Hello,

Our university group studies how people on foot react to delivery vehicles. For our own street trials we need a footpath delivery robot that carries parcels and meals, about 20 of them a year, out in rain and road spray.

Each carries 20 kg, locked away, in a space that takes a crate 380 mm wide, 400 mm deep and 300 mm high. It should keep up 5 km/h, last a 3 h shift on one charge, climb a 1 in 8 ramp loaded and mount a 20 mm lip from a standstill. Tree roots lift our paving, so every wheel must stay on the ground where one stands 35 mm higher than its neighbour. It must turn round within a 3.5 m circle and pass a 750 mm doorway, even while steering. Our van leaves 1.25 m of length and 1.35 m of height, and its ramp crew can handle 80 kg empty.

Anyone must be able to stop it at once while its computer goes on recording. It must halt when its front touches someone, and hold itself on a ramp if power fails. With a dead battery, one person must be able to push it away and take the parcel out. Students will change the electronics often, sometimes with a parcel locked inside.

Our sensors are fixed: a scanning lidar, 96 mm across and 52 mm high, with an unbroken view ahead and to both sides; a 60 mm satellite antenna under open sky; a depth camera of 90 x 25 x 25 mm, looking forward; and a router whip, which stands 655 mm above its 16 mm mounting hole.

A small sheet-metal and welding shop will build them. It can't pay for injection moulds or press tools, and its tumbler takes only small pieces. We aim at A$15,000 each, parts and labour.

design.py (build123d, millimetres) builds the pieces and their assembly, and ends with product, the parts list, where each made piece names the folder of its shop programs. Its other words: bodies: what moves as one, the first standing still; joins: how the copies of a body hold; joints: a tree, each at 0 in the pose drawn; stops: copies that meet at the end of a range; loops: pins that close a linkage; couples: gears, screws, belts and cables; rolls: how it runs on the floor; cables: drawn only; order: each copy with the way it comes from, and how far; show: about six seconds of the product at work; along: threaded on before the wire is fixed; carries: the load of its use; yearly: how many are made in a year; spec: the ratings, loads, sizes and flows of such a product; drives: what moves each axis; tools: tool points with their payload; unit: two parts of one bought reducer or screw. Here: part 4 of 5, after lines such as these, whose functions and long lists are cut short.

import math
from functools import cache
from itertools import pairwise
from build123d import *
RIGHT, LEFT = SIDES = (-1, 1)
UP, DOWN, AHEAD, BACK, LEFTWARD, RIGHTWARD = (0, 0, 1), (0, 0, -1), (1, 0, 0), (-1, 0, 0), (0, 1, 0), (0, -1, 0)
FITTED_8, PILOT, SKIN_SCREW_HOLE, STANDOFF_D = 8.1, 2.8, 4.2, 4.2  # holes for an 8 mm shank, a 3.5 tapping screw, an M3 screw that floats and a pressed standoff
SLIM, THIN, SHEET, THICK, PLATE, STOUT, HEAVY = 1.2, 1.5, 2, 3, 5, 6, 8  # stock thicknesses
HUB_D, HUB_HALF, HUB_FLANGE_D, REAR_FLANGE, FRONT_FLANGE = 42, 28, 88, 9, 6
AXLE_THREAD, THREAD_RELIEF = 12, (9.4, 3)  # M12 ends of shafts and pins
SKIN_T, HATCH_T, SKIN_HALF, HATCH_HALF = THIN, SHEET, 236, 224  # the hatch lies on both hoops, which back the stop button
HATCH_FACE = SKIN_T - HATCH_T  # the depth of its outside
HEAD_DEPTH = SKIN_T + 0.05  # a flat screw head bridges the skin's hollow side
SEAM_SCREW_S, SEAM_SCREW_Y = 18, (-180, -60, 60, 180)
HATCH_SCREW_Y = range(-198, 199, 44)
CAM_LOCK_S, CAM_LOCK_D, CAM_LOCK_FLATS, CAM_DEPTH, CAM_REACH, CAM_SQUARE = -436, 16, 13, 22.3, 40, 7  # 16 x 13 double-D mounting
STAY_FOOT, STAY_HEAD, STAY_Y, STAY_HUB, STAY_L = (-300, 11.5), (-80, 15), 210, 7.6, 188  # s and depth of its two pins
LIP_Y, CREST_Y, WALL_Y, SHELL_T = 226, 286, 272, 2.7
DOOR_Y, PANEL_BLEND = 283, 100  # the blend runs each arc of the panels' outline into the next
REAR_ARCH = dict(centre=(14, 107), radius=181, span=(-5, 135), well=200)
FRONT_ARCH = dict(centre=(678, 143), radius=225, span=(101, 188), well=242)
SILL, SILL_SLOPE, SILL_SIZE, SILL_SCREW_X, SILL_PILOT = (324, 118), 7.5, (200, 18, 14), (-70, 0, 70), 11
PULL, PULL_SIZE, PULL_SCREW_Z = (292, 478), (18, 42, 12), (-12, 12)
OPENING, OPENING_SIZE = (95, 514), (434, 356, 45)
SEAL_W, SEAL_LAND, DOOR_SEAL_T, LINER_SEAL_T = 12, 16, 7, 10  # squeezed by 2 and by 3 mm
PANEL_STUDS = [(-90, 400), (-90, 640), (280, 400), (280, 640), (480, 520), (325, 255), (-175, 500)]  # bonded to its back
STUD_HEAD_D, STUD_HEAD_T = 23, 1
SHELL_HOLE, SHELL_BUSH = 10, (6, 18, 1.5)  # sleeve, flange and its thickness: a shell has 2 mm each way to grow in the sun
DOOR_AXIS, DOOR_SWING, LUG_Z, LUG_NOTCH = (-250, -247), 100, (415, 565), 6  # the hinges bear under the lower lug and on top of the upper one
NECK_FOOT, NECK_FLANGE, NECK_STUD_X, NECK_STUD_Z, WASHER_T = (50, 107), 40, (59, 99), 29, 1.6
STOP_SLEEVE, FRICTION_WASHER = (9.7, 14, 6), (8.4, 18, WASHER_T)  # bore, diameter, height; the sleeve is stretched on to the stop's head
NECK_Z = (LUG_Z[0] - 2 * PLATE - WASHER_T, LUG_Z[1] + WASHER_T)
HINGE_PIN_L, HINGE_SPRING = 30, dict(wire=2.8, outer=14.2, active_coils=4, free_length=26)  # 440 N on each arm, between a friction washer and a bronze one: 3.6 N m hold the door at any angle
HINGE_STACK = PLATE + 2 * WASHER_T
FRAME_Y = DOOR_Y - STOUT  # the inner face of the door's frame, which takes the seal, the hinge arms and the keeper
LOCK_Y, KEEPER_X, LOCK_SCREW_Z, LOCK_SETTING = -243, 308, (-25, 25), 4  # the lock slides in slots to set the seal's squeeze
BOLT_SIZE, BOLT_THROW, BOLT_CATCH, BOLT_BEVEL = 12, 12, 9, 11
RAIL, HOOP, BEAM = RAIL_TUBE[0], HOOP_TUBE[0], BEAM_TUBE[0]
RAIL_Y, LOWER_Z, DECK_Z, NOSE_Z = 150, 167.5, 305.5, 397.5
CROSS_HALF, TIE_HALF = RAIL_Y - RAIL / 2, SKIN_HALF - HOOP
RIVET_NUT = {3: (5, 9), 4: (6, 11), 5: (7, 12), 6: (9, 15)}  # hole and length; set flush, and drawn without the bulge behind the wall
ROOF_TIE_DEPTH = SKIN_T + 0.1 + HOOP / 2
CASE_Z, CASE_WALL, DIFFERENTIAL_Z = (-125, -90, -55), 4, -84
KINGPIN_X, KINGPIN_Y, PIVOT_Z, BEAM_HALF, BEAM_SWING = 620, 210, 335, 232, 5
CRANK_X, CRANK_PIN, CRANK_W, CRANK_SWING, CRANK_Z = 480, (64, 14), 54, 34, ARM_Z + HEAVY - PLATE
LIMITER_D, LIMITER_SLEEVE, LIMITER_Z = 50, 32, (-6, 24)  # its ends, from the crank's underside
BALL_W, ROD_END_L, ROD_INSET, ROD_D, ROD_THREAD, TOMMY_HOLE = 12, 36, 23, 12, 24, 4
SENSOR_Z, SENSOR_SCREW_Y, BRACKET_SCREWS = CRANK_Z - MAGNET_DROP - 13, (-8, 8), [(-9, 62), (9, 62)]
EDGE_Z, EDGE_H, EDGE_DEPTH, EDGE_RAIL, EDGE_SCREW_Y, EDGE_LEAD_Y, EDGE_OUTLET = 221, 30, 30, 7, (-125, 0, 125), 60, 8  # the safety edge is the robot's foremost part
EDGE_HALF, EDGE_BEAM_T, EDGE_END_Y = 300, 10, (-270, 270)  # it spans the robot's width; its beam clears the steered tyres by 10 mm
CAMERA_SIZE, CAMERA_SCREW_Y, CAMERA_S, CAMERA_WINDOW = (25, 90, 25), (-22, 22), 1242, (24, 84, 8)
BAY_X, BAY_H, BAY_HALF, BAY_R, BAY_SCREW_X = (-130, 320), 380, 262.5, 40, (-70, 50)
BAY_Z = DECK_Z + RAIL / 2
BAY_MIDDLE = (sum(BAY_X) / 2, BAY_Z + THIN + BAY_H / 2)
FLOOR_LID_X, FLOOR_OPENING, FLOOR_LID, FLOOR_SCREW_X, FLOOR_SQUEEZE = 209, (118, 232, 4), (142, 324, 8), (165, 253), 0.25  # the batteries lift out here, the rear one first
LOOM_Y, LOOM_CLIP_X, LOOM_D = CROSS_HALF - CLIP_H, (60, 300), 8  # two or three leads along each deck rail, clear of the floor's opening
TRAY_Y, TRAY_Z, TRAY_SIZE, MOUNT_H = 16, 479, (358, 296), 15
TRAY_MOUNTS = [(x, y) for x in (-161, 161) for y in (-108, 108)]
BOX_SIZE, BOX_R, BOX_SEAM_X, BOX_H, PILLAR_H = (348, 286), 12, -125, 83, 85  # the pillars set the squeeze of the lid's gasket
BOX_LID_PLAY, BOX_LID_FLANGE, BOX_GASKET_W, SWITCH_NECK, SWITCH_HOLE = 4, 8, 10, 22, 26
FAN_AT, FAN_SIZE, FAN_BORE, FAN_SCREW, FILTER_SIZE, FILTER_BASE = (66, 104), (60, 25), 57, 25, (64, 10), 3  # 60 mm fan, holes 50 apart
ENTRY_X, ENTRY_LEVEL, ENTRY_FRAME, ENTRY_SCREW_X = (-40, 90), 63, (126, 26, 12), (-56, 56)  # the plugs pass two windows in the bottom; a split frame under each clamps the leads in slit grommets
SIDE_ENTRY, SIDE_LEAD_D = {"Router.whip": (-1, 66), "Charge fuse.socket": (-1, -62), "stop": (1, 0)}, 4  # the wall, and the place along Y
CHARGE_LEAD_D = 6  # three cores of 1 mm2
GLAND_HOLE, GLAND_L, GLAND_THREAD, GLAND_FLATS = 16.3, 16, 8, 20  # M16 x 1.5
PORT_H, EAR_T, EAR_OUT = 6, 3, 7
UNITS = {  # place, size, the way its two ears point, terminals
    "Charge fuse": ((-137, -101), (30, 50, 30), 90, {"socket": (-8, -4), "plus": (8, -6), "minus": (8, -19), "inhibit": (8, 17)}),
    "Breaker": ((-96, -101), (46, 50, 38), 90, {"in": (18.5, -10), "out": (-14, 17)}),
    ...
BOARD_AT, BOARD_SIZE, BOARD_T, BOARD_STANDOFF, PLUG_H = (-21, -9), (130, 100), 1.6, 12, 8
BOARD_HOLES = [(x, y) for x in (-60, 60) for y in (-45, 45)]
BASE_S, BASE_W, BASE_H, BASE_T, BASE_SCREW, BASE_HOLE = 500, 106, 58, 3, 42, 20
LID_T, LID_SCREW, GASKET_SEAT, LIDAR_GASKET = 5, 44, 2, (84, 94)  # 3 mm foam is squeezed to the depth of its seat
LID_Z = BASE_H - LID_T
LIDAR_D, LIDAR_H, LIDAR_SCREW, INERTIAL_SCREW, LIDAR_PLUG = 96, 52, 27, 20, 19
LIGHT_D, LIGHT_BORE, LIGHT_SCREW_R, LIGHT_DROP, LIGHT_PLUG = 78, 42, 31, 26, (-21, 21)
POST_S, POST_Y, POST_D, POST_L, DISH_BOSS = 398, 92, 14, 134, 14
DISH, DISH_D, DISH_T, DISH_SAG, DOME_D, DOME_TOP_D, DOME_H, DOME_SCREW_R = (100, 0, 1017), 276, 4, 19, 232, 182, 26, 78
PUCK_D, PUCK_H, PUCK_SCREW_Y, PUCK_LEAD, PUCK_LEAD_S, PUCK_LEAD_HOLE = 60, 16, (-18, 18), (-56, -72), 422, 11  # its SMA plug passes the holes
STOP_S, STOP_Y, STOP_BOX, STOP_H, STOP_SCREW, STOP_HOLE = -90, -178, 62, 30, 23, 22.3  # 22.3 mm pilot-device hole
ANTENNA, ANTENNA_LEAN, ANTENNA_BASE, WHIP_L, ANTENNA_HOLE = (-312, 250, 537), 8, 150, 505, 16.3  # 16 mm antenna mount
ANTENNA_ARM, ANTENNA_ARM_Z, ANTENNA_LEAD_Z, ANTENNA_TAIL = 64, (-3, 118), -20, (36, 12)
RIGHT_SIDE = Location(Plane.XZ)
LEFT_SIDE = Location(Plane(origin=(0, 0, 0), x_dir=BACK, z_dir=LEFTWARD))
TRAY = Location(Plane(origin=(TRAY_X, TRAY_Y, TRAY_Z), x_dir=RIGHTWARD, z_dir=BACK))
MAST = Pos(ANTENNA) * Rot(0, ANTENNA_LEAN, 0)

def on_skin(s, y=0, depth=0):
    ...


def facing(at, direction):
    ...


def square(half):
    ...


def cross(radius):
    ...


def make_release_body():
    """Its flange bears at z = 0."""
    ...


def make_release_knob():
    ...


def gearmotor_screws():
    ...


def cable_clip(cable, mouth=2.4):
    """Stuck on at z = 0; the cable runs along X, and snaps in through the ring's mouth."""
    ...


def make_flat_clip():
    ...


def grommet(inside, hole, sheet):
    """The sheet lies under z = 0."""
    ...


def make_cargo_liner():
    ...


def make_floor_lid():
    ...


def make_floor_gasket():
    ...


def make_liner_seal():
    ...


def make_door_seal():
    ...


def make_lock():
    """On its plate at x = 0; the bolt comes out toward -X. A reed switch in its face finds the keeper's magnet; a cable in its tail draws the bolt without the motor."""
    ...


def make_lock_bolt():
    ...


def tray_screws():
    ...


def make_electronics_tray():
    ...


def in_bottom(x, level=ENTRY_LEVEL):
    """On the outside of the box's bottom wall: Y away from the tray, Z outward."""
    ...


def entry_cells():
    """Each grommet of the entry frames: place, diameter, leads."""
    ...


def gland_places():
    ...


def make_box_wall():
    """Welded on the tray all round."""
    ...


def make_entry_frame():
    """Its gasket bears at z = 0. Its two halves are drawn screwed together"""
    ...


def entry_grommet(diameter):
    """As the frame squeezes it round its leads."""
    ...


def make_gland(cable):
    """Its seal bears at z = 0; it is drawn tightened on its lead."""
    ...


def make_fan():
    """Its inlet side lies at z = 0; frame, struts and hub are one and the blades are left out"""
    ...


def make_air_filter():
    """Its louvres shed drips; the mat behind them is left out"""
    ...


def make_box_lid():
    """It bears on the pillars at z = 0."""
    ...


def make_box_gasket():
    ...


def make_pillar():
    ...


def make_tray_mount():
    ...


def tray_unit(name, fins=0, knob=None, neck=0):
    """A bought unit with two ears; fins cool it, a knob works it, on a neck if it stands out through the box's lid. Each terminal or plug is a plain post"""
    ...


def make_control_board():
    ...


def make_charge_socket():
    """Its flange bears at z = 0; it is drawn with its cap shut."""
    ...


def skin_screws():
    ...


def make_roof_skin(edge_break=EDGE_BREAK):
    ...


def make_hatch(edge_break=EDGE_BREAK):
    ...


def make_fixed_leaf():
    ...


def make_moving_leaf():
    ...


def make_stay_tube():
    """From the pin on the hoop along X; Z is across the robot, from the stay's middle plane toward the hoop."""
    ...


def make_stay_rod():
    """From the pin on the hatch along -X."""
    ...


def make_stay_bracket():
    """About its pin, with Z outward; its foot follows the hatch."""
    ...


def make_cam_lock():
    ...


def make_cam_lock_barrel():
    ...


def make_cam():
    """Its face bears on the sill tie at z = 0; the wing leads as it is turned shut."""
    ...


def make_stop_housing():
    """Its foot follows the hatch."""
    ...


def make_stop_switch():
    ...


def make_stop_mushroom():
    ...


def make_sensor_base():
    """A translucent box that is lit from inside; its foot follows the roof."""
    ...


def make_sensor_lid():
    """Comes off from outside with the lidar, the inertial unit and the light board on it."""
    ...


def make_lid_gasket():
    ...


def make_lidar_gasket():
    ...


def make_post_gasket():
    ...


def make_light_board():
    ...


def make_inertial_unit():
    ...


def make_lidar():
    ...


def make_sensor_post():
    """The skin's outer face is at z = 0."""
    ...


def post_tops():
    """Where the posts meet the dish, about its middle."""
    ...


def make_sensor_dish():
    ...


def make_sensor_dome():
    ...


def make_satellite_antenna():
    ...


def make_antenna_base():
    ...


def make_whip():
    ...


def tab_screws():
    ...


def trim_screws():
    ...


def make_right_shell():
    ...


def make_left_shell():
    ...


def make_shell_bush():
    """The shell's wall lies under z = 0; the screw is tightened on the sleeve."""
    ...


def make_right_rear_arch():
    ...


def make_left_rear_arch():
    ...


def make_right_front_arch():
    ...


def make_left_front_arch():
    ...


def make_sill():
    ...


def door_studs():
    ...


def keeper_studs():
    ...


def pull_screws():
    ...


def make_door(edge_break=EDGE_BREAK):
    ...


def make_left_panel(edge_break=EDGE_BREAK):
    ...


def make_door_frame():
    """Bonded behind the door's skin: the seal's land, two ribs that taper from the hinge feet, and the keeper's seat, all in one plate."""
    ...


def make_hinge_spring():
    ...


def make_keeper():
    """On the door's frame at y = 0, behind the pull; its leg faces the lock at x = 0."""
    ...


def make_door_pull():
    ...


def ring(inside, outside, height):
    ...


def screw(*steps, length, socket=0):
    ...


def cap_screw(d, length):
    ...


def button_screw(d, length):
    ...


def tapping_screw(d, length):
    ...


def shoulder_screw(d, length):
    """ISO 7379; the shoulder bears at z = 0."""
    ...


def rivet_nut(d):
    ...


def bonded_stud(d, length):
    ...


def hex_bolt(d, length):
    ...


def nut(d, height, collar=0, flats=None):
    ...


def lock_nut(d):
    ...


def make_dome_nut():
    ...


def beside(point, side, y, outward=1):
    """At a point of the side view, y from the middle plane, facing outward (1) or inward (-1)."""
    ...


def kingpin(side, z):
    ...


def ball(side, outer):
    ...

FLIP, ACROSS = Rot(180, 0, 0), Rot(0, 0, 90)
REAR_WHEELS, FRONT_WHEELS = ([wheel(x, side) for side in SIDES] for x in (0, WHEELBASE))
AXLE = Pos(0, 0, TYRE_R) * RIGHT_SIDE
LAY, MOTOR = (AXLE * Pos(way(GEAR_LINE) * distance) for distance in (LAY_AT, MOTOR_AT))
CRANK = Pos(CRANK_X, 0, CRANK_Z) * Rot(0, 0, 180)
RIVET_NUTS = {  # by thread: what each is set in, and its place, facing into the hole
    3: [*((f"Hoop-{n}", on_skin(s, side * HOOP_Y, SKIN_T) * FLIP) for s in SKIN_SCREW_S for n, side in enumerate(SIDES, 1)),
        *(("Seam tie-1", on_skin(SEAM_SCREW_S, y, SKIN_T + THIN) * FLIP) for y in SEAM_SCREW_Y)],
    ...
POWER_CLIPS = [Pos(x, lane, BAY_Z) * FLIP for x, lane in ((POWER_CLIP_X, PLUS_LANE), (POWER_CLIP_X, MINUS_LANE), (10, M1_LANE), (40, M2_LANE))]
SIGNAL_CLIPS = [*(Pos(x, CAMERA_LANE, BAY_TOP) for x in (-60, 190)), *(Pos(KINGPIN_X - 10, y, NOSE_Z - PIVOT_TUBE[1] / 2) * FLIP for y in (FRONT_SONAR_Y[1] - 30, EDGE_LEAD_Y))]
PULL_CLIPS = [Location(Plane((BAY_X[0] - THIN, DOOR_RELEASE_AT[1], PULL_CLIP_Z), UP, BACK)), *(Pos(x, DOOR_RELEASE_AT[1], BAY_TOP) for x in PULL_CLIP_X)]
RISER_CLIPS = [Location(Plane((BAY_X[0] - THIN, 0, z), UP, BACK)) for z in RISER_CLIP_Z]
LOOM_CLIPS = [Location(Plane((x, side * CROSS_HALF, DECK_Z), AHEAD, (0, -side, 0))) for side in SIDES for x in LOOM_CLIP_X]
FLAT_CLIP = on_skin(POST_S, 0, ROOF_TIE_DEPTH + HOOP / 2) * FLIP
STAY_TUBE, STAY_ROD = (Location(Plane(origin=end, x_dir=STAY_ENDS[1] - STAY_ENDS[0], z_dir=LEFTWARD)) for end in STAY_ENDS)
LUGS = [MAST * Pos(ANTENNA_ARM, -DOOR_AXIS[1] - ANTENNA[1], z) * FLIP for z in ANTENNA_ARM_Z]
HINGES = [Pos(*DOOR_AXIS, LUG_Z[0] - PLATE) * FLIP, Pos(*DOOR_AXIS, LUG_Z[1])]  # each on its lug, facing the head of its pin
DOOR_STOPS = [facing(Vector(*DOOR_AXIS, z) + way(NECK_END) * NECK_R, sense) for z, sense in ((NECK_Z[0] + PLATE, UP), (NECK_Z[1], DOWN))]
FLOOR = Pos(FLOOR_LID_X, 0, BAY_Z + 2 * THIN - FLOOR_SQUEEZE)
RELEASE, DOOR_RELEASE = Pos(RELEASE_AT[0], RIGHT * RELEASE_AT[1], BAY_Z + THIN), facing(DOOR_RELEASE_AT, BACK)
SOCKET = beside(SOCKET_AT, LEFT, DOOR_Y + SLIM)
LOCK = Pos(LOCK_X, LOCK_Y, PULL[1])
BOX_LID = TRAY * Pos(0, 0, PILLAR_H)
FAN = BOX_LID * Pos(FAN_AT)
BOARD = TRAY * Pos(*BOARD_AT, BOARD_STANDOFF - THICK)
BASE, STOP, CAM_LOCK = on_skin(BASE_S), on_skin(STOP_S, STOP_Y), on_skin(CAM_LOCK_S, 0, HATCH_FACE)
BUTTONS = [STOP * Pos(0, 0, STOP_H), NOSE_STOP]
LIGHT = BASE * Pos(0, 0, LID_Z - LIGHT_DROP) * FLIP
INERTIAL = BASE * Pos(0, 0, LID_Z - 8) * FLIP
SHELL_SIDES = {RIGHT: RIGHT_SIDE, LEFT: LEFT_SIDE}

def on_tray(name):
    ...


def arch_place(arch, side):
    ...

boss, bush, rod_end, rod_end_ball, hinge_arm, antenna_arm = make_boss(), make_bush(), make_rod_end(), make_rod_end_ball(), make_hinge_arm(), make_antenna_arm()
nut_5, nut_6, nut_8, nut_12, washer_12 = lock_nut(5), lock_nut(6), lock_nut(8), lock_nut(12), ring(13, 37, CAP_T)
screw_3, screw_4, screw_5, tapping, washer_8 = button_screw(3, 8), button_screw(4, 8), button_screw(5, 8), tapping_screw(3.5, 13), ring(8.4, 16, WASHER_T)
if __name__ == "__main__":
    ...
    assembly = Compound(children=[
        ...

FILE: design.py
        DOOR_RELEASE * make_release_body(),  # Door release body-1
        DOOR_RELEASE * make_release_knob(),  # Door release knob-1
        *[place * Pos(0, 0, -wall) * FLIP * nut(12, 6) for place, wall in ((RELEASE, THIN), (DOOR_RELEASE, THICK))],  # Release nut
        Pos() * make_cargo_liner(),  # Cargo liner-1
        *[Pos(x, side * RAIL_Y, BAY_Z + THIN) * screw_5 for side in SIDES for x in BAY_SCREW_X],  # Liner screw
        FLOOR * Pos(0, 0, -THIN) * make_floor_gasket(),  # Floor gasket-1
        FLOOR * make_floor_lid(),  # Floor lid-1
        *[Pos(x, side * RAIL_Y, FLOOR.position.Z + THIN) * button_screw(5, 12) for side in SIDES for x in FLOOR_SCREW_X],  # Floor screw
        *[place * cable_clip(6, 3.6) for place in POWER_CLIPS],  # Power clip
        *[place * cable_clip(5, 3) for place in PULL_CLIPS],  # Sheath clip
        *[place * cable_clip(4) for place in SIGNAL_CLIPS],  # Signal clip
        *[place * cable_clip(LOOM_D) for place in LOOM_CLIPS],  # Loom clip
        *[place * make_flat_clip() for place in (FLAT_CLIP, *RISER_CLIPS)],  # Flat clip
        LOCK * make_lock(),  # Lock-1
        LOCK * make_lock_bolt(),  # Lock bolt-1
        *[LOCK * facing((-THIN - THICK, 0, z), BACK) * button_screw(4, 10) for z in LOCK_SCREW_Z],  # Lock screw

        TRAY * make_electronics_tray(),  # Electronics tray-1
        *[TRAY * Pos(x, y, -THICK - MOUNT_H) * make_tray_mount() for x, y in TRAY_MOUNTS],  # Tray mount
        *[TRAY * Pos(x, y, -THICK - MOUNT_H - THIN) * FLIP * screw_5 for x, y in TRAY_MOUNTS],  # Mount screw
        TRAY * make_box_wall(),  # Box wall-1
        *[TRAY * in_bottom(x) * make_entry_frame() for x in ENTRY_X],  # Entry frame
        *[TRAY * place * entry_grommet(d) for place, d, _ in entry_cells() if d == 6],  # Battery lead grommet
        *[TRAY * place * entry_grommet(d) for place, d, _ in entry_cells() if d == 5],  # Drive lead grommet
        *[TRAY * place * entry_grommet(d) for place, d, _ in entry_cells() if d == 4],  # Twin grommet
        *[TRAY * place * entry_grommet(d) for place, d, _ in entry_cells() if d == 3],  # Quad grommet
        *[TRAY * in_bottom(x + along) * Pos(0, 0, -SLIM) * FLIP * screw_4 for x in ENTRY_X for along in ENTRY_SCREW_X],  # Entry screw
        *[TRAY * gland_places()[name] * make_gland(SIDE_LEAD_D) for name in ("Router.whip", "stop")],  # Gland
        TRAY * gland_places()["Charge fuse.socket"] * make_gland(CHARGE_LEAD_D),  # Charge gland-1
        *[TRAY * place * Pos(0, 0, -SLIM) * FLIP * nut(16, 6, flats=GLAND_FLATS) for place in gland_places().values()],  # Gland nut
        *[TRAY * Pos(x, y) * make_pillar() for x, y in TRAY_MOUNTS],  # Pillar
        BOX_LID * make_box_lid(),  # Box lid-1
        BOX_LID * Pos(0, 0, -THICK) * make_box_gasket(),  # Box gasket-1
        BOX_LID * Pos(*UNITS["Main switch"][0], SLIM) * grommet(SWITCH_NECK, SWITCH_HOLE, SLIM),  # Switch grommet-1
        *[BOX_LID * Pos(x, y, SLIM) * screw_5 for x, y in TRAY_MOUNTS],  # Box screw
        FAN * make_fan(),  # Fan-1
        FAN * Pos(0, 0, SLIM) * make_air_filter(),  # Air filter-1
        *[FAN * Pos(x, y, SLIM + FILTER_BASE) * button_screw(4, 35) for x, y in square(FAN_SCREW)],  # Fan screw
        *[FAN * Pos(x, y, -FAN_SIZE[1]) * FLIP * lock_nut(4) for x, y in square(FAN_SCREW)],  # Fan nut
        on_tray("Breaker") * tray_unit("Breaker", knob=(14, 22, 10)),  # Breaker-1

        on_tray("Main switch") * tray_unit("Main switch", knob=(6, 20, 14), neck=PILLAR_H + 5),  # Main switch-1
        on_tray("Fuse box") * tray_unit("Fuse box", knob=(62, 18, 12)),  # Fuse box-1
        on_tray("Contactor") * tray_unit("Contactor"),  # Contactor-1
        on_tray("Charge fuse") * tray_unit("Charge fuse"),  # Charge fuse-1
        on_tray("Traction driver") * tray_unit("Traction driver", fins=14),  # Traction driver-1
        on_tray("Converter 19 V") * tray_unit("Converter 19 V", fins=8),  # Converter 19 V-1
        on_tray("Converter 12 V") * tray_unit("Converter 12 V", fins=8),  # Converter 12 V-1
        on_tray("Computer") * tray_unit("Computer", fins=16),  # Computer-1
        on_tray("Router") * tray_unit("Router"),  # Router-1
        *[TRAY * Pos(at) * Pos(0, 0, EAR_T) * cap_screw(3, 6) for at in tray_screws()],  # Unit screw
        BOARD * make_control_board(),  # Control board-1
        *[BOARD * Pos(x, y, -BOARD_STANDOFF) * ring(3, STANDOFF_D, BOARD_STANDOFF) for x, y in BOARD_HOLES],  # Standoff
        *[BOARD * Pos(x, y, BOARD_T) * cap_screw(3, 6) for x, y in BOARD_HOLES],  # Board screw

        RIGHT_SIDE * make_roof_skin(),  # Roof skin-1
        *[on_skin(s, y) * screw_3 for s, y in skin_screws()],  # Skin screw
        on_skin(PUCK_LEAD_S, PUCK_LEAD[1]) * grommet(2.5, PUCK_LEAD_HOLE, SKIN_T),  # Roof grommet-1
        on_skin(0) * make_fixed_leaf(),  # Fixed leaf-1
        on_skin(0) * make_moving_leaf(),  # Moving leaf-1
        RIGHT_SIDE * make_hatch(),  # Hatch-1
        *[on_skin(-SEAM_SCREW_S, y, SKIN_T) * FLIP * rivet_nut(3) for y in HATCH_SCREW_Y],  # Leaf nut
        *[on_skin(-SEAM_SCREW_S, y, HATCH_FACE) * screw_3 for y in HATCH_SCREW_Y],  # Hatch screw
        STAY_TUBE * make_stay_tube(),  # Stay tube-1
        STAY_ROD * make_stay_rod(),  # Stay rod-1
        on_skin(STAY_HEAD[0], STAY_Y - 10, STAY_HEAD[1]) * make_stay_bracket(),  # Stay bracket-1
        *[end * Pos(0, 0, z) * FLIP * shoulder_screw(6, 8) for end, z in ((STAY_TUBE, TIE_HALF - STAY_Y), (STAY_ROD, -6))],  # Stay pin
        CAM_LOCK * make_cam_lock(),  # Cam lock-1
        CAM_LOCK * make_cam_lock_barrel(),  # Cam lock barrel-1
        CAM_LOCK * Pos(0, 0, -HATCH_T) * FLIP * nut(16, 8),  # Cam lock nut-1
        CAM_LOCK * Pos(0, 0, -CAM_DEPTH) * make_cam(),  # Cam-1
        CAM_LOCK * Pos(0, 0, -CAM_DEPTH - THICK) * FLIP * ring(4.3, 12, 1),  # Cam washer-1
        CAM_LOCK * Pos(0, 0, -CAM_DEPTH - THICK - 1) * FLIP * screw_4,  # Cam screw-1
        STOP * make_stop_housing(),  # Stop housing-1
        *[place * make_stop_switch() for place in BUTTONS],  # Stop switch
        *[place * make_stop_mushroom() for place in BUTTONS],  # Stop mushroom
        *[place * Pos(0, 0, -wall - 5) * ring(22, 29, 5) for place, wall in zip(BUTTONS, (3, SKIN_T))],  # Stop nut
        *[on_skin(STOP_S + s, STOP_Y + y, HEAD_DEPTH) * FLIP * tapping for s, y in square(STOP_SCREW)],  # Stop screw

        BASE * make_sensor_base(),  # Sensor base-1
        *[on_skin(BASE_S + s, y, HEAD_DEPTH) * FLIP * tapping for s, y in square(BASE_SCREW)],  # Base screw
        BASE * Pos(0, 0, LID_Z - GASKET_SEAT) * make_lid_gasket(),  # Lid gasket-1
        BASE * Pos(0, 0, LID_Z) * make_sensor_lid(),  # Sensor lid-1
        *[BASE * Pos(x, y, BASE_H) * tapping_screw(3.5, 16) for x, y in square(LID_SCREW)],  # Lid screw
        BASE * Pos(0, 0, BASE_H - GASKET_SEAT) * make_lidar_gasket(),  # Lidar gasket-1
        BASE * Pos(0, 0, BASE_H) * make_lidar(),  # Lidar-1
        *[BASE * Pos(x, y, LID_Z) * FLIP * cap_screw(3, 10) for x, y in square(LIDAR_SCREW)],  # Lidar screw
        INERTIAL * make_inertial_unit(),  # Inertial unit-1
        *[INERTIAL * Pos(0, side * INERTIAL_SCREW, SHEET) * tapping_screw(2.9, 9.5) for side in SIDES],  # Inertial screw
        LIGHT * make_light_board(),  # Light board-1
        *[LIGHT * Pos(x, y, BOARD_T) * tapping_screw(2.9, 9.5) for x, y in cross(LIGHT_SCREW_R)],  # Light screw
        *[on_skin(POST_S, side * POST_Y) * make_sensor_post() for side in SIDES],  # Sensor post
        *[on_skin(POST_S, side * POST_Y) * make_post_gasket() for side in SIDES],  # Post gasket
        *[on_skin(POST_S, side * POST_Y, ROOF_TIE_DEPTH + HOOP / 2) * FLIP * cap_screw(6, 12) for side in SIDES],  # Post screw
        Pos(DISH) * make_sensor_dish(),  # Sensor dish-1
        *[Pos(DISH) * top * Pos(0, 0, DISH_BOSS) * ring(6.4, 18, WASHER_T) for top in post_tops()],  # Dish washer
        *[Pos(DISH) * top * Pos(0, 0, DISH_BOSS + WASHER_T) * cap_screw(6, 30) for top in post_tops()],  # Dish screw
        Pos(DISH) * Pos(0, 0, 3 - DISH_SAG) * make_satellite_antenna(),  # Satellite antenna-1
        *[Pos(DISH) * Pos(0, y, -DISH_SAG) * FLIP * screw_4 for y in PUCK_SCREW_Y],  # Satellite screw
        Pos(DISH) * make_sensor_dome(),  # Sensor dome-1
        *[Pos(DISH) * Pos(x, y, -DISH_SAG) * FLIP * tapping for x, y in cross(DOME_SCREW_R)],  # Dome screw
        *[MAST * Pos(0, 0, z) * antenna_arm for z in ANTENNA_ARM_Z],  # Antenna arm
        *[MAST * Pos(ANTENNA_ARM, -DOOR_AXIS[1] - ANTENNA[1], z + THICK) * hex_bolt(6, 12) for z in ANTENNA_ARM_Z],  # Antenna bolt
        MAST * make_antenna_base(),  # Antenna base-1
        MAST * Pos(0, 0, ANTENNA_BASE) * make_whip(),  # Whip-1
        MAST * Pos(0, 0, -THICK) * FLIP * nut(16, 8),  # Antenna nut-1

        RIGHT_SIDE * make_right_shell(),  # Right shell-1
        LEFT_SIDE * make_left_shell(),  # Left shell-1
        *[beside(at, side, WALL_Y) * make_shell_bush() for side in SIDES for at in tab_screws()],  # Shell bush
        *[beside(at, side, WALL_Y + SHELL_BUSH[2]) * button_screw(4, 12) for side in SIDES for at in tab_screws()],  # Shell screw
        arch_place(REAR_ARCH, RIGHT) * make_right_rear_arch(),  # Right rear arch-1
        arch_place(REAR_ARCH, LEFT) * make_left_rear_arch(),  # Left rear arch-1
        arch_place(FRONT_ARCH, RIGHT) * make_right_front_arch(),  # Right front arch-1
        arch_place(FRONT_ARCH, LEFT) * make_left_front_arch(),  # Left front arch-1
        *[SHELL_SIDES[side] * Pos(-side * SILL[0], SILL[1], WALL_Y) * Rot(0, 0, -side * SILL_SLOPE) * make_sill() for side in SIDES],  # Sill
        *[beside(at, side, WALL_Y - SHELL_T, -1) * tapping for side in SIDES for at in trim_screws()],  # Trim screw
        *[SHELL_SIDES[side] * Pos(-side * BAY_MIDDLE[0], BAY_MIDDLE[1], WALL_Y - SHELL_T - LINER_SEAL_T) * make_liner_seal() for side in SIDES],  # Liner seal
        RIGHT_SIDE * Pos(0, 0, -DOOR_Y - SLIM) * make_left_panel(),  # Left panel-1
        SOCKET * make_charge_socket(),  # Charge socket-1
        SOCKET * Pos(0, 0, -SLIM) * FLIP * ring(22, 29, 5),  # Socket nut-1
        *[beside(at, LEFT, DOOR_Y, -1) * bonded_stud(5, 20) for at in PANEL_STUDS],  # Panel stud
        *[beside(at, LEFT, WALL_Y) * ring(6.5, 14, DOOR_Y - STUD_HEAD_T - WALL_Y) for at in PANEL_STUDS],  # Panel spacer
        *[beside(at, LEFT, WALL_Y - SHELL_T, -1) * ring(5.3, 10, 1) for at in PANEL_STUDS],  # Panel washer
        *[beside(at, LEFT, WALL_Y - SHELL_T - 1, -1) * make_dome_nut() for at in PANEL_STUDS],  # Panel nut
        RIGHT_SIDE * Pos(*OPENING, WALL_Y) * make_door_seal(),  # Door seal-1
        RIGHT_SIDE * Pos(0, 0, DOOR_Y) * make_door(),  # Door-1
        RIGHT_SIDE * Pos(0, 0, FRAME_Y) * make_door_frame(),  # Door frame-1
        *[beside(at, RIGHT, DOOR_Y, -1) * screw((6, 20, 0, 0.6), length=0) for at in door_studs()],  # Door stud
        *[beside(at, RIGHT, FRAME_Y - PLATE, -1) * nut_6 for at in door_studs()],  # Door nut
        *[Pos(*DOOR_AXIS, z) * hinge_arm for z in NECK_Z],  # Hinge arm
        *[place * cap_screw(6, 6) for place in DOOR_STOPS],  # Door stop
        *[place * ring(*STOP_SLEEVE) for place in DOOR_STOPS],  # Stop sleeve
        *[place * ring(*FRICTION_WASHER) for place in HINGES],  # Hinge washer
        *[place * Pos(0, 0, HINGE_STACK - WASHER_T) * washer_8 for place in HINGES],  # Thrust washer
        *[place * Pos(0, 0, HINGE_STACK) * make_hinge_spring() for place in HINGES],  # Hinge spring
        *[place * shoulder_screw(8, HINGE_PIN_L) for place in HINGES],  # Hinge pin
        *[place * nut(6, 3) for place in (*(pin * FLIP * Pos(0, 0, PLATE) for pin in HINGES), *(bolt * Pos(0, 0, PLATE) for bolt in LUGS))],  # Lug nut
        Pos(KEEPER_X, -FRAME_Y, PULL[1]) * make_keeper(),  # Keeper-1
        *[beside(at, RIGHT, DOOR_Y, -1) * screw((5, 18, 0, 0.6), length=0) for at in keeper_studs()],  # Keeper stud
        *[beside(at, RIGHT, FRAME_Y - THICK, -1) * nut_5 for at in keeper_studs()],  # Keeper nut
        RIGHT_SIDE * Pos(*PULL, DOOR_Y + THIN) * make_door_pull(),  # Door pull-1
        *[beside(at, RIGHT, FRAME_Y - THICK, -1) * tapping_screw(3.5, 19) for at in pull_screws()],  # Pull screw
    ])


# ---------------------------------------------------------------- Product data

STEEL, ALUMINIUM_SHEET, ALUMINIUM, STAINLESS = "mild steel S235", "aluminium 5052-H32", "aluminium 6061-T6", "stainless steel 304"
MADE = [  # material, finish, pieces
    (STEEL, "black paint", ["Lower rail", "Deck rail", "Nose rail", "Rear post", "Front post", "Cross member", "Front cross member", "Deck cross member", "Rear tie", "Nose tie", "Sill tie", "Seam tie", "Roof tie", "Hoop",
                            "Tie plate", "Pivot member", "Pivot plate", "Lock post", "Lock plate", "Sonar tab", "Short tab", "Long tab", "Sill tab", "Lug", "Beam", "Boss", "Motor plate", "Knuckle top", "Steering stop"]),
    ("structural steel S355", "black paint", ["Kingpin", "Knuckle leg", "Hinge lug"]),
    ("structural steel S355", "zinc steel", ["Hinge arm"]),
    ("steel DC01", "black paint", ["Inner rim half", "Outer rim half"]),
    (STEEL, "zinc steel", ["Rail sleeve"]),
    ("spring steel", "zinc steel", ["Hinge spring"]),
    ("alloy steel 42CrMo4", "zinc steel", ["Stub axle"]),
    ("steel C45", "zinc steel", ["Tie rod"]),
    (STAINLESS, "stainless steel", ["Pivot sleeve", "Thrust collar", "Axle cap", "Bearing spacer", "Antenna arm", "Keeper", "Cam", "Steering crank", "Kingpin cap"]),
    ("phosphor bronze", "bronze", ["Bush"]),
    (ALUMINIUM, "black paint", ["Rear hub", "Front hub", "Axle saddle", "Rim ring", "Edge beam"]),
    (ALUMINIUM, "aluminium", ["Sensor post", "Battery clamp", "Door frame"]),
    ("aluminium 6063-T6", "black paint", ["Chin strut"]),
    (ALUMINIUM_SHEET, "aluminium", ["Cargo liner", "Floor lid"]),
    (ALUMINIUM_SHEET, "black paint", ["Chin", "Battery tray", "Splash plate", "Mudguard", "Sensor bracket", "Electronics tray", "Box wall", "Box lid"]),
    (ALUMINIUM, "white paint", ["Door", "Left panel"]),
    (ALUMINIUM_SHEET, "white paint", ["Hatch", "Roof skin"]),
    ("ASA", "#19191b plastic", ["Right shell", "Left shell"]),
    ("PA12", "#37393b plastic", ["Right rear arch", "Left rear arch", "Right front arch", "Left front arch"]),
    ("PA12", "black plastic", ["Stop housing", "Door pull", "Stay bracket", "Magnet arm"]),
    ("PA12", "#9aa0a2 plastic", ["Sensor dish", "Sensor dome"]),
    ("PA12", "#f0c6e4 plastic", ["Sensor base", "Sensor lid"]),
    ("PVC", "black plastic", ["Sill"]),
    ("rubber EPDM", "black rubber", ["Axle pad", "Battery pad", "Floor gasket", "Static strap"]),  # the strap of a conductive, carbon-filled grade
    ("foam", "black rubber", ["Lid gasket", "Lidar gasket", "Post gasket", "Box gasket"]),  # closed-cell EPDM
    ("FR4", "green", ["Control board", "Light board"]),
    (STEEL, "black paint", ["Release tab"]),
]
STANDARD = {  # machine screws without a lock nut have a nylon patch; no liquid thread locker, which cracks ASA
    "ISO4017 M12x80": ["Pivot bolt"], "ISO4017 M8x100": ["Saddle bolt"], "ISO4017 M8x35": ["Ball bolt"], "ISO4017 M8x30": ["Rear wheel bolt"], "ISO4017 M6x16": ["Tray bolt"], "ISO4017 M6x12": ["Antenna bolt"],
    "ISO4762 M6x6": ["Door stop"], "ISO4762 M6x12": ["Post screw", "Strut screw"], "ISO4762 M6x30": ["Dish screw"], "ISO4762 M5x12": ["Gearmotor screw"], "ISO4762 M4x25": ["Magnet screw"], "ISO4762 M4x6": ["Camera screw"], "ISO4762 M3x10": ["Lidar screw"],
    "ISO4762 M3x8": ["Fuse screw"], "ISO4762 M3x6": ["Sensor screw", "Unit screw", "Board screw"], "ISO7380 M5x12": ["Strap screw", "Floor screw"],
    "ISO7380 M5x8": ["Box screw", "Chin screw", "Liner screw", "Mount screw", "Splash screw", "Mudguard screw"],
    "ISO7380 M4x35": ["Fan screw"], "ISO7380 M4x12": ["Shell screw"], "ISO7380 M4x8": ["Bracket screw", "Cam screw", "Satellite screw", "Entry screw"], "ISO7380 M4x16": ["Edge screw"], "ISO7380 M4x10": ["Lock screw", "Shaft screw"], "ROD M6x150": ["Clamp rod"],
    "TAPPING 3.5x19": ["Pull screw"], "TAPPING 3.5x16": ["Lid screw"], "TAPPING 3.5x13": ["Stop screw", "Base screw", "Dome screw", "Trim screw"], "TAPPING 2.9x9.5": ["Inertial screw", "Light screw"],
    "ISO7040 M12": ["Axle nut", "Stub nut", "Pin nut"], "ISO7040 M8": ["Saddle nut", "Wheel nut", "Ball nut"], "ISO7040 M6": ["Clamp nut", "Door nut"], "ISO7040 M5": ["Keeper nut"], "ISO10511 M4": ["Fan nut"], "DIN1587 M5": ["Panel nut"],
    "ISO4035 M6": ["Lug nut"], "ISO4035 M8": ["Jam nut"], "ISO4035 M12": ["Release nut"], "ISO4035 M16x1.5": ["Cam lock nut", "Antenna nut", "Sonar nut"],
    "ISO7089 M8": ["Ball washer"], "ISO7089 M5": ["Panel washer"], "STUD M6x20": ["Door stud"], "STUD M5x18": ["Keeper stud"],
    "STANDOFF M3x12": ["Standoff"], "BEARING 6201": ["Bearing outer ring", "Bearing inner ring"], "MAGNET 10x8": ["Magnet"],
}
PITCH = {3: 0.5, 4: 0.7, 5: 0.8, 6: 1, 8: 1.25, 12: 1.75, 16: 1.5, 22: 1.5, 32: 1.5}
TRANSAXLE = "transaxle gearbox 28:1 with differential, 24 V 350 W motor, 2 N m spring brake with freewheel switch, and encoder"
GEARMOTOR = "DC motor 24 V 30 W with planetary gearbox 264:1, 52 mm"
PIANO_HINGE, QUARTER_TURN = "continuous hinge with 90 degree stop, stainless", "quarter-turn cam lock 16 mm"
MOTOR_LOCK, LID_STAY = "slam bolt lock with gear motor, 24 V 8 W, 30 N, sprung shut, with cable override, bolt contact and door reed switch", "telescopic friction stay with adjustable brake, set to 180 N, 210 to 308 mm"
STOP_BUTTON, WHIP = "emergency stop switch 22 mm, 40 mm mushroom, normally closed, 24 V 6 A, IP67 front and back", "whip antenna, 4G, 16 mm mount"
LIMITER, PULL_KNOB = "friction torque limiter 50 mm, bore 12, set to 25 N m", "twist-lock pull knob with Bowden cable, M12 mount"
DOOR_KNOB = "twist-lock pull knob with 1.1 m lined Bowden cable, M12 mount"
SAFETY_EDGE = "safety edge switch 30 x 30 x 600 on its rail, normally closed, 24 V, IP65"
ENTRY_SET = "split cable entry frame with four slit grommets, IP65, with strain relief"


def thread(d, start, end, male=False):
    return {"male": male, "d": d, "pitch": PITCH[d], "from": list(start), "to": list(end)}


def tapped(d, places, depth):
    return [thread(d, (x, y, 0), (x, y, depth)) for x, y, *_ in map(tuple, places)]


def bought(name, material, finish, grams, threads=()):
    return {"bought": name, "material": material, "finish": finish, "grams": grams, **({"threads": list(threads)} if threads else {})}


SHAFT_THREAD = [thread(AXLE_THREAD, (0, 0, HUB_HALF - 1), (0, 0, HUB_HALF + 21), True)]
BOUGHT = {
    "Right gear case": bought(TRANSAXLE, "aluminium", "dark grey paint", 1100),
    "Left gear case": bought(TRANSAXLE, "aluminium", "dark grey paint", 650),
    "Differential": bought(TRANSAXLE, "steel", "steel", 1100),
    "Layshaft": bought(TRANSAXLE, "steel", "steel", 420),
    "Rotor": bought(TRANSAXLE, "steel", "copper", 1350),
    "Drive motor": bought(TRANSAXLE, "steel", "black paint", 1900),
    "Brake": bought(TRANSAXLE, "steel", "zinc steel", 800),
    "Freewheel switch": bought(TRANSAXLE, "PBT", "black plastic", 5),
    "Drive encoder": bought(TRANSAXLE, "ABS", "black plastic", 50),
    "Right half shaft": bought(TRANSAXLE, "steel", "steel", 680, SHAFT_THREAD),
    "Left half shaft": bought(TRANSAXLE, "steel", "steel", 380, SHAFT_THREAD),
    "Axle bearing": bought(TRANSAXLE, "steel", "steel", 39),  # 6003
    "Axle seal": bought(TRANSAXLE, "rubber NBR", "black rubber", 7),
    "Tyre": bought("knobbed tyre 3.00-4 with tube", "rubber NR", "black rubber", 950),
    "Valve": bought("bent valve TR87 of the inner tube, with cap", "brass", "black plastic", 12),
    "Front wheel bolt": {"bought": "ISO4017 M8x25", "finish": "blackened steel"},
    "Hub key": bought("parallel key DIN 6885 5x5x40", "steel", "steel", 8),
    "Crank key": bought("parallel key DIN 6885 4x4x25", "steel", "steel", 3),
    "Limiter hub": bought(LIMITER, "steel", "zinc steel", 190, [thread(LIMITER_SLEEVE, (0, 0, PLATE), (0, 0, LIMITER_Z[1]), True)]),
    "Limiter nut": bought(LIMITER, "steel", "zinc steel", 95, tapped(LIMITER_SLEEVE, [(0, 0)], 16)),
    "Shaft washer": bought("penny washer 4.3 x 20 x 1.5", "stainless steel", "stainless steel", 3.5),
    "Grease nipple": bought("grease nipple DIN 71412 A, M6", "steel", "zinc steel", 3, [thread(6, (0, 0, 0), (0, 0, -5.2), True)]),
    "Hub washer": bought("large washer ISO 7093 M12", "steel", "zinc steel", 22),
    "Weld nut": bought("square weld nut DIN 928 M12", "steel", "black paint", 19, tapped(12, [(0, 0)], 9.5)),
    "Diametric magnet": bought("encoder disc magnet 6 x 3, NdFeB, diametrically magnetised", "neodymium", "chrome", 0.6),
    **{name: bought(f"rivet nut M{d}, flush head", "steel", "zinc steel", grams, tapped(d, [(0, 0)], RIVET_NUT[d][1]))
       for name, d, grams in (("Leaf nut", 3, 0.6), ("Rivet nut M3", 3, 0.6), ("Rivet nut M4", 4, 1.1), ("Rivet nut M5", 5, 1.6), ("Rivet nut M6", 6, 3.4), ("Chin nut", 6, 3.4))},
    "Power clip": bought("self-adhesive open cable clip for 6 mm", "PA6", "black plastic", 1.3),
    "Signal clip": bought("self-adhesive open cable clip for 4 mm", "PA6", "black plastic", 1.2),
    "Loom clip": bought("self-adhesive open cable clip for 8 mm", "PA6", "black plastic", 1.4),
    "Sheath clip": bought("self-adhesive open cable clip for 5 mm", "PA6", "black plastic", 1.3),
    "Flat clip": bought("self-adhesive flat cable clamp with hinged bar, 31 x 5", "PA6", "black plastic", 3),
    "Dish washer": bought("large washer ISO 7093 M6", "stainless steel", "stainless steel", 3),
    "Switch grommet": bought("rubber grommet, bore 22, for a 26 mm hole in 1.2 mm", "rubber CR", "black rubber", 1.5),
    "Shell bush": bought("nylon shoulder washer M4, sleeve 6 x 2.7, flange 18 x 1.5", "PA6", "black plastic", 0.5),
    "Roof grommet": bought("split rubber grommet, bore 2.5, for an 11 mm hole in 1.5 mm", "rubber CR", "black rubber", 0.7),  # tight on the 3 mm lead
    "Entry frame": bought(ENTRY_SET, "PA6", "black plastic", 32, tapped(4, [(x, 0) for x in ENTRY_SCREW_X], ENTRY_FRAME[2] - 2)),
    **{f"{name} grommet": bought(ENTRY_SET, "TPE", "grey rubber", 6) for name in ("Battery lead", "Drive lead", "Twin", "Quad")},
    **{name: bought(f"split cable gland M16 x 1.5 for {d} mm, IP65, with strain relief", "PA6", "black plastic", 7, [thread(16, (0, 0, 0), (0, 0, -GLAND_THREAD), True)])
       for name, d in (("Gland", SIDE_LEAD_D), ("Charge gland", CHARGE_LEAD_D))},
    "Gland nut": bought("gland lock nut M16 x 1.5", "PA6", "black plastic", 1.2, tapped(16, [(0, 0)], 6)),
    "Fan": bought("fan 60 x 60 x 25, 24 V 2 W, 40 m3/h, IP55", "PBT", "black plastic", 65),  # 18 m3/h through the mat: 42 W warm it by 7 K
    "Air filter": bought("louvred filter guard 60 mm with mat, IP54", "ABS", "black plastic", 16),
    "Cam washer": bought("large washer ISO 7093 M4", "steel", "zinc steel", 1),
    "Buffer": bought("rubber buffer 20 x 17 with M5 stud", "rubber NR", "black rubber", 12, [thread(5, (0, 0, 0), (0, 0, 8), True)]),
    "Gearmotor": bought(GEARMOTOR, "steel", "dark grey paint", 1550, tapped(5, gearmotor_screws(), 10)),
    "Gearmotor shaft": bought(GEARMOTOR, "steel", "steel", 55, [thread(4, (0, 0, LIMITER_Z[0] + 0.5), (0, 0, LIMITER_Z[0] + 11.5))]),
    "Angle sensor": bought("magnetic absolute angle sensor 5 V, sealed", "PBT", "black plastic", 15, tapped(3, [(0, y) for y in SENSOR_SCREW_Y], 6)),
    "Rod end": bought("rod end M8 female, ISO 12240-4", "steel", "zinc steel", 36, [thread(8, (ROD_END_L, 0, 0), (ROD_END_L - 17, 0, 0))]),
    "Rod end ball": bought("rod end M8 female, ISO 12240-4", "steel", "steel", 10),
    "Camera": bought("depth camera, USB 5 V 3 W, IP65", "aluminium", "dark grey paint", 110, tapped(4, [(0, y) for y in CAMERA_SCREW_Y], 7)),
    "Sonar": bought("ultrasonic sensor 5 V, 0.05 to 2 m, one-wire bus, IP67", "PBT", "black plastic", 12, [thread(16, (0, 0, 0), (0, 0, -13), True)]),
    "Release body": bought(PULL_KNOB, "steel", "zinc steel", 22, [thread(12, (0, 0, 0), (0, 0, -14), True)]),
    "Release knob": bought(PULL_KNOB, "PA6", "#e0b020 plastic", 14),
    "Door release body": bought(DOOR_KNOB, "steel", "zinc steel", 22, [thread(12, (0, 0, 0), (0, 0, -14), True)]),
    "Door release knob": bought(DOOR_KNOB, "PA6", "#2f8f4f plastic", 14),
    "Edge rail": bought(SAFETY_EDGE, "aluminium", "black paint", 170, [thread(4, (0, y, 0), (EDGE_RAIL, y, 0)) for y in EDGE_SCREW_Y + EDGE_END_Y]),
    "Safety edge": bought(SAFETY_EDGE, "rubber EPDM", "black rubber", 220),
    "Battery": bought("LiFePO4 battery 12.8 V 24 Ah, for series use, with protection (BMS) and thermistor, 30 A continuous, 60 A for 10 s", "ABS", "dark grey plastic", 3000),
    "Battery fuse": bought("MIDI fuse 50 A 32 V in its covered holder", "PA6", "black plastic", 55),
    "Lock": bought(MOTOR_LOCK, "steel", "zinc steel", 140, [thread(4, (0, 0, z), (6, 0, z)) for z in LOCK_SCREW_Z]),
    "Lock bolt": bought(MOTOR_LOCK, "steel", "steel", 45),
    "Tray mount": bought("vibration mount 20 x 15, M5 female both ends", "rubber NR", "black rubber", 14, [thread(5, (0, 0, 0), (0, 0, 7)), thread(5, (0, 0, MOUNT_H), (0, 0, MOUNT_H - 7))]),
    "Pillar": bought("hexagon spacer M5 x 85, male and female", "aluminium", "aluminium", 13, [thread(5, (0, 0, 0), (0, 0, -9), True), thread(5, (0, 0, PILLAR_H), (0, 0, PILLAR_H - 10))]),
    "Breaker": bought("circuit breaker 40 A 32 V", "PBT", "black plastic", 110),
    "Main switch": bought("battery isolator switch 100 A 32 V", "PBT", "#b02820 plastic", 130),
    "Fuse box": bought("blade fuse box 32 V with negative bus, fuses 30, 5, 5, 5 and 5 A", "PBT", "black plastic", 160),
    "Contactor": bought("two-pole contactor 80 A, coil 24 V 4 W", "PBT", "black plastic", 160),
    "Charge fuse": bought("terminal block with blade fuse 10 A 32 V", "PBT", "black plastic", 30),
    "Charge socket": bought("charge socket XLR 24 V 8 A with inhibit pin and sealing cap, IP65", "PBT", "black plastic", 30, [thread(22, (0, 0, 0), (0, 0, -10), True)]),  # for a LiFePO4 charger only
    "Traction driver": bought("DC motor driver 24 V, 25 A continuous, 45 A peak", "aluminium", "aluminium", 300),
    "Converter 19 V": bought("DC-DC converter 24 V to 19 V 4 A", "aluminium", "aluminium", 100),
    "Converter 12 V": bought("DC-DC converter 24 V to 12 V 3 A", "aluminium", "aluminium", 100),
    "Computer": bought("fanless computer with graphics processor, 19 V 20 W", "aluminium", "dark grey paint", 700),
    "Router": bought("4G router with satellite receiver, 12 V 4 W", "aluminium", "#2f4f7f paint", 130),
    "Skin screw": {"bought": "ISO7380 M3x8", "finish": "white paint"},
    "Hatch screw": {"bought": "ISO7380 M3x8", "finish": "white paint"},
    "Fixed leaf": bought(PIANO_HINGE, "stainless steel", "black paint", 240),
    "Moving leaf": bought(PIANO_HINGE, "stainless steel", "black paint", 190),
    "Stay tube": bought(LID_STAY, "stainless steel", "stainless steel", 70),
    "Stay rod": bought(LID_STAY, "stainless steel", "stainless steel", 55, [thread(5, (0, 0, -6), (0, 0, 4))]),
    "Stay pin": bought("shoulder screw ISO 7379 6 x 8 M5", "steel", "zinc steel", 6, [thread(5, (0, 0, 0), (0, 0, -9.5), True)]),
    "Cam lock": bought(QUARTER_TURN, "zinc", "white paint", 20, [thread(16, (0, 0, 0), (0, 0, -20), True)]),
    "Cam lock barrel": bought(QUARTER_TURN, "zinc", "white paint", 18, [thread(4, (0, 0, -CAM_DEPTH - THICK + 0.2), (0, 0, 8 - CAM_DEPTH))]),
    "Stop switch": bought(STOP_BUTTON, "PA6", "black plastic", 35, [thread(22, (0, 0, 0), (0, 0, -14), True)]),
    "Stop mushroom": bought(STOP_BUTTON, "PA6", "#d8352a plastic", 15),
    **{name: bought("ring nut M22 x 1.5", "PA6", "black plastic", 2, tapped(22, [(0, 0)], 5)) for name in ("Stop nut", "Socket nut")},
    "Lidar": bought("scanning lidar 360 degrees, 12 V 5 W, IP65", "PC", "black plastic", 280, tapped(3, square(LIDAR_SCREW), 7)),
    "Inertial unit": bought("inertial sensor unit, USB 5 V", "aluminium", "#c06820 paint", 18),
    "Satellite antenna": bought("active satellite antenna, 60 mm", "ABS", "black plastic", 70, tapped(4, [(0, y) for y in PUCK_SCREW_Y], 7)),
    "Antenna base": bought(WHIP, "brass", "chrome", 190, [thread(16, (0, 0, 0), (0, 0, -14), True)]),
    "Whip": bought(WHIP, "fibreglass", "black plastic", 65),
    "Battery foam": bought("self-adhesive EPDM foam strip 15 x 4", "foam", "black rubber", 1.2),
    "Liner seal": bought("self-adhesive EPDM foam strip 12 x 10", "foam", "black rubber", 28),
    "Door seal": bought("self-adhesive hollow D seal 12 x 7", "rubber EPDM", "black rubber", 60),
    "Panel stud": bought("bonding stud M5x20 with 23 mm round head", "stainless steel", "stainless steel", 6, [thread(5, (0, 0, 1), (0, 0, 20), True)]),
    "Stop sleeve": bought("polyurethane buffer sleeve 14 x 6, 90 Shore A", "TPU", "black rubber", 0.6),
    "Hinge washer": bought("friction washer 8.4 x 18 x 1.6, of brake lining", "phenolic laminate", "dark grey plastic", 0.6),
    "Panel spacer": bought("nylon spacer 14 x 6.5 x 10", "PA6", "black plastic", 1),
    "Thrust washer": bought("plain washer ISO 7089 M8, phosphor bronze", "phosphor bronze", "bronze", 2),
    "Hinge pin": bought("shoulder screw ISO 7379 8 x 30 M6", "stainless steel", "stainless steel", 19, [thread(6, (0, 0, 0), (0, 0, -9.5), True)]),
}


def copies(name, first=1, last=None):
    return [f"{name}-{k}" for k in range(first, (last or first) + 1)]


def share(name, n, count):
    """The nth set of so many copies."""
    return copies(name, (n - 1) * count + 1, n * count)


def one(*names, n=1):
    return [f"{name}-{n}" for name in names]


def point(place):
    return [round(v, 3) for v in (place.position if isinstance(place, Location) else Vector(place))]


def axis(place, sense=1):
    return point(Plane(place).z_dir * sense)

def rolling(n):
    """What turns with wheel n: 1 and 2 at the rear, 3 and 4 at the front."""
    front = n - 2
    own = [*one("Front hub", n=front), *share("Front wheel bolt", front, 3), *share("Bearing outer ring", front, 2)] if front > 0 else [
        *one("Rear hub", "Hub key", "Hub washer", "Axle nut", n=n), *share("Rear wheel bolt", n, 3), *one(("Right half shaft", "Left half shaft")[n - 1])]
    return [*one("Tyre", "Valve", "Inner rim half", "Outer rim half", "Rim ring", n=n), *share("Wheel nut", n, 3), *own]


def ball_joint(n):
    return one("Rod end ball", "Ball washer", "Ball bolt", "Ball nut", n=n)


def knuckle(n):
    return [*one("Kingpin", "Knuckle top", "Knuckle leg", "Steering stop", "Thrust collar", "Stub axle", "Stub nut", "Bearing spacer", "Axle cap", "Kingpin cap", "Pin nut", n=n),
            f"Axle nut-{n + 2}", *share("Bearing inner ring", n, 2), *ball_joint(2 * n)]


LEAF_NUTS, HATCH_SCREWS = (copies(name, 1, len(HATCH_SCREW_Y)) for name in ("Leaf nut", "Hatch screw"))
BODIES = {
    "frame": [],
    "rotor": one("Rotor"),
    "layshaft": one("Layshaft"),
    "differential": one("Differential"),
    "right rear wheel": rolling(1),
    "left rear wheel": rolling(2),
    "beam": [*one("Beam", "Motor plate", "Gearmotor", "Sensor bracket", "Angle sensor"), *copies("Boss", 1, 3), *copies("Bush", 1, 6), *copies("Grease nipple", 1, 3),
             *copies("Gearmotor screw", 1, 4), *copies("Sensor screw", 1, 2), *copies("Bracket screw", 1, 2)],
    "crank": [*one("Steering crank", "Gearmotor shaft", "Crank key", "Limiter hub", "Limiter nut", "Shaft washer", "Shaft screw", "Magnet arm", "Diametric magnet"), *copies("Magnet screw", 1, 2), *ball_joint(1), *ball_joint(3)],
    "right tie rod": ["Tie rod-1", *share("Rod end", 1, 2), *share("Jam nut", 1, 2)],
    "left tie rod": ["Tie rod-2", *share("Rod end", 2, 2), *share("Jam nut", 2, 2)],
    "right knuckle": knuckle(1),
    "left knuckle": knuckle(2),
    "right front wheel": rolling(3),
    "left front wheel": rolling(4),
    "door": [*one("Door", "Door frame", "Keeper", "Door pull", "Magnet"), *copies("Door stud", 1, 4), *copies("Door nut", 1, 4),
             *(copy for name in ("Hinge arm", "Door stop", "Stop sleeve", "Pull screw", "Keeper stud", "Keeper nut") for copy in copies(name, 1, 2))],
    "bolt": one("Lock bolt"),
    "hatch": [*one("Hatch", "Moving leaf", "Cam lock", "Cam lock nut", "Stop housing", "Stop switch", "Stop mushroom", "Stop nut", "Stay bracket"), *LEAF_NUTS, *HATCH_SCREWS, *copies("Stop screw", 1, 4)],
    "stay tube": one("Stay tube"),
    "stay rod": ["Stay rod-1", "Stay pin-2"],
    "cam": one("Cam", "Cam lock barrel", "Cam washer", "Cam screw"),
}


def hinge(name, on, moves, at, direction, **more):
    return {"name": name, "type": "hinge", "on": on, "moves": moves, "at": point(at), "axis": list(direction), **more}


JOINTS = [
    hinge("drive", "frame", "differential", AXLE * Pos(0, 0, DIFFERENTIAL_Z), LEFTWARD),
    hinge("layshaft", "frame", "layshaft", LAY * Pos(0, 0, CASE_Z[1]), LEFTWARD),
    hinge("rotor", "frame", "rotor", MOTOR, LEFTWARD),
    hinge("right rear wheel", "differential", "right rear wheel", REAR_WHEELS[0], LEFTWARD),
    hinge("left rear wheel", "differential", "left rear wheel", REAR_WHEELS[1], LEFTWARD),
    hinge("beam swing", "frame", "beam", (KINGPIN_X, 0, PIVOT_Z), AHEAD, range=[-BEAM_SWING, BEAM_SWING], holds_by="load"),
    hinge("steer", "beam", "crank", CRANK, DOWN, range=[-CRANK_SWING, CRANK_SWING]),
    hinge("right tie rod", "crank", "right tie rod", ball(RIGHT, 0), UP),
    hinge("left tie rod", "crank", "left tie rod", ball(LEFT, 0), UP),
    hinge("right kingpin", "beam", "right knuckle", kingpin(RIGHT, PIVOT_Z), UP),
    hinge("left kingpin", "beam", "left knuckle", kingpin(LEFT, PIVOT_Z), UP),
    hinge("right front wheel", "right knuckle", "right front wheel", FRONT_WHEELS[0], LEFTWARD),
    hinge("left front wheel", "left knuckle", "left front wheel", FRONT_WHEELS[1], LEFTWARD),
    {"name": "bolt", "type": "slide", "on": "frame", "moves": "bolt", "at": point(LOCK), "axis": list(AHEAD), "range": [0, BOLT_THROW]},
    hinge("door", "frame", "door", (*DOOR_AXIS, PULL[1]), DOWN, range=[0, DOOR_SWING], after={"bolt": BOLT_THROW}, holds_by=["Thrust washer-2", "Hinge arm-2"]),
    hinge("hatch", "frame", "hatch", on_skin(0), LEFTWARD, range=[0, 90], after={"cam": 90}, holds_by=["Stay rod-1", "Stay tube-1"]),
    hinge("stay foot", "frame", "stay tube", STAY_TUBE, LEFTWARD),
    {"name": "stay", "type": "slide", "on": "stay tube", "moves": "stay rod", "at": point(STAY_ROD), "axis": point(Plane(STAY_ROD).x_dir), "holds_by": ["Stay rod-1", "Stay tube-1"]},
    hinge("cam", "hatch", "cam", CAM_LOCK, axis(CAM_LOCK), range=[0, 90], holds_by=["Cam lock barrel-1", "Cam lock-1"]),
]

WELDS = [  # MIG fillets, TIG on the electronics box; each pair names a piece and what it is welded to
    *((f"{a}-{n}", f"{b}-{n}") for n in (1, 2) for a, b in (("Rear post", "Lower rail"), ("Front post", "Lower rail"), ("Deck rail", "Rear post"), ("Deck rail", "Front post"), ("Nose rail", "Front post"), ("Sill tab", "Lower rail"))),
    *((a, f"{b}-{n}") for n in (1, 2) for a, b in (("Cross member-1", "Lower rail"), ("Front cross member-1", "Lower rail"), ("Cross member-2", "Nose rail"), ("Deck cross member-1", "Rear post"),
                                                    ("Pivot member-1", "Nose rail"), ("Rear tie-1", "Deck rail"), ("Nose tie-1", "Nose rail"))),
    *((part, f"Hoop-{n}") for n in (1, 2) for part in (*one("Sill tie", "Seam tie", "Roof tie"), *share("Tie plate", n, 2), *share("Short tab", n, 4), *share("Long tab", n, 2), *copies(("Hinge lug", "Lug")[n - 1], 1, 2))),
    *zip(copies("Tie plate", 1, 4), 2 * one("Rear tie", "Nose tie")),
    *((f"{a}-{n}", b) for n in (1, 2) for a, b in (("Pivot plate", "Pivot member-1"), ("Sonar tab", "Sill tie-1"))),
    ("Weld nut-1", "Pivot plate-1"), ("Lock post-1", "Deck rail-1"), ("Lock plate-1", "Lock post-1"), ("Release tab-1", "Hoop-1"), ("Box wall-1", "Electronics tray-1"),
    *((part, "Beam-1") for part in (*copies("Boss", 1, 3), "Motor plate-1")),
    *((f"{part}-{n}", f"Knuckle top-{n}") for n in (1, 2) for part in ("Kingpin", "Knuckle leg", "Steering stop")),
]
CLIPS = copies("Power clip", 1, len(POWER_CLIPS)) + copies("Signal clip", 1, 2)
JOINS = [
    *([a, b, "weld"] for a, b in WELDS),
    *([bush, f"Boss-{n}", "press"] for n in (1, 2, 3) for bush in share("Bush", n, 2)),
    *([outer, f"Front hub-{n}", "press"] for n in (1, 2) for outer in share("Bearing outer ring", n, 2)),
    *([f"Rivet nut M{d}-{k}", host, "crimp"] for d, rows in RIVET_NUTS.items() for k, (host, _) in enumerate(rows, 1)),
    *([part, "Moving leaf-1", "crimp"] for part in LEAF_NUTS),
    *([f"Valve-{n}", f"Tyre-{n}", "glue"] for n in (1, 2, 3, 4)),  # vulcanised to the tube by its maker
    *([standoff, "Electronics tray-1", "press"] for standoff in copies("Standoff", 1, 4)),
    *([stud, "Door frame-1", "press"] for stud in copies("Keeper stud", 1, 2) + copies("Door stud", 1, 4)),  # their heads lie flush under the skin
    *([f"Stop sleeve-{n}", f"Door stop-{n}", "press"] for n in (1, 2)), *([part, "Chin-1", "crimp"] for part in copies("Chin nut", 1, 2)),
    *([stud, "Left panel-1", "glue"] for stud in copies("Panel stud", 1, len(PANEL_STUDS))), ["Door frame-1", "Door-1", "glue"],  # methacrylate: no fixing shows on the white faces
    *([part, host, "glue"] for part, host in (("Diametric magnet-1", "Magnet arm-1"), ("Magnet-1", "Keeper-1"), ("Door seal-1", "Right shell-1"), ("Liner seal-1", "Right shell-1"), ("Liner seal-2", "Left shell-1"))),
    *([part, host, "glue"] for part, host in zip([*copies("Axle pad", 1, 4), "Battery pad-1"], ("Lower rail-1", "Axle saddle-1", "Lower rail-2", "Axle saddle-2", "Battery clamp-1"))),  # contact adhesive
    ["Box gasket-1", "Box lid-1", "glue"], ["Floor gasket-1", "Floor lid-1", "glue"],  # contact adhesive
    *([clip, "Cargo liner-1", "glue"] for clip in (*CLIPS, *copies("Flat clip", 2, 3), *copies("Sheath clip", 1, 3))), ["Flat clip-1", "Roof tie-1", "glue"],  # their own adhesive
    *([clip, "Pivot member-1", "glue"] for clip in copies("Signal clip", 3, 4)),
    *([clip, f"Deck rail-{n}", "glue"] for n in (1, 2) for clip in share("Loom clip", n, 2)), *([strip, "Battery tray-1", "glue"] for strip in copies("Battery foam", 1, 4)),
    ["Stay bracket-1", "Hatch-1", "glue"],  # methacrylate
    ["Sensor base-1", "Roof skin-1", "glue"], ["Stop housing-1", "Hatch-1", "glue"],  # bedded in sealant; their screws carry them
]


# ---------------------------------------------------------------- Order of assembly


def put(names, direction=None, travel=60):
    return {"put": [names] if isinstance(names, str) else list(names), **({"from": list(direction), "travel": travel} if direction else {})}


def threaded_in(names, *moves):
    return {"put": [names] if isinstance(names, str) else list(names), "path": [point(move) for move in moves]}


def group(name, *steps):
    return {"group": name, "steps": list(steps)}


def outward(n):
    return RIGHTWARD if n % 2 else LEFTWARD


def inward(n):
    return outward(n + 1)


def both_sides(name, count, travel=60):
    return [put(share(name, n, count), outward(n), travel) for n in (1, 2)]


def wheel_steps(n):
    front, out, inner = n - 2, outward(n), inward(n)
    hub, bolts = (f"Front hub-{front}", share("Front wheel bolt", front, 3)) if front > 0 else (f"Rear hub-{n}", share("Rear wheel bolt", n, 3))
    valve = threaded_in(f"Valve-{n}", Plane((REAR_WHEELS + FRONT_WHEELS)[n - 1]).y_dir * -10, Vector(out) * 60)  # it comes through the rim from the tube's side
    steps = [put(f"Outer rim half-{n}"), put(f"Tyre-{n}", inner, 100), valve, put(hub, out, 90), put(bolts, out), put(f"Inner rim half-{n}", inner), put(f"Rim ring-{n}", inner), put(share("Wheel nut", n, 3), inner)]
    if front > 0:
        rings = ("Bearing outer ring", "Bearing inner ring")
        steps += [put(one(*rings, n=2 * front - 1), inner), put(f"Bearing spacer-{front}", out, 80), put(one(*rings, n=2 * front), out)]
    keyed = [] if front > 0 else [threaded_in(f"Hub key-{n}", (10, 0, 0), Vector(out) * 100)]
    return [group(f"wheel {n}", *steps), *keyed, put(f"@wheel {n}", out, 150), put(f"Axle cap-{front}" if front > 0 else f"Hub washer-{n}", out), put(f"Axle nut-{n}", out)]


def knuckle_steps(n):
    return [
        group(f"knuckle {n}", put(f"Knuckle top-{n}"), put(f"Kingpin-{n}", UP), put(f"Knuckle leg-{n}", DOWN), put(f"Steering stop-{n}", UP),
              put(f"Stub axle-{n}", outward(n)), put(f"Stub nut-{n}", inward(n)), put(f"Thrust collar-{n}", UP, 100),
              put(f"Ball washer-{2 * n}", UP)),
        put(f"@knuckle {n}", DOWN, 120), put(f"Kingpin cap-{n}", UP), put(f"Pin nut-{n}", UP), put(f"Ball bolt-{2 * n}", UP), put(f"Ball nut-{2 * n}", DOWN),
    ]


def tie_rod_steps(n):
    ends = ((2 * n - 1, inward(n)), (2 * n, outward(n)))
    return [
        group(f"tie rod {n}", put(f"Tie rod-{n}"), *(step for k, end in ends for step in (put(f"Jam nut-{k}", end), put(one("Rod end", "Rod end ball", n=k), end)))),
        put(f"Ball washer-{2 * n - 1}", UP), put(f"@tie rod {n}", UP), put(f"Ball bolt-{2 * n - 1}", UP), put(f"Ball nut-{2 * n - 1}", DOWN),
    ]
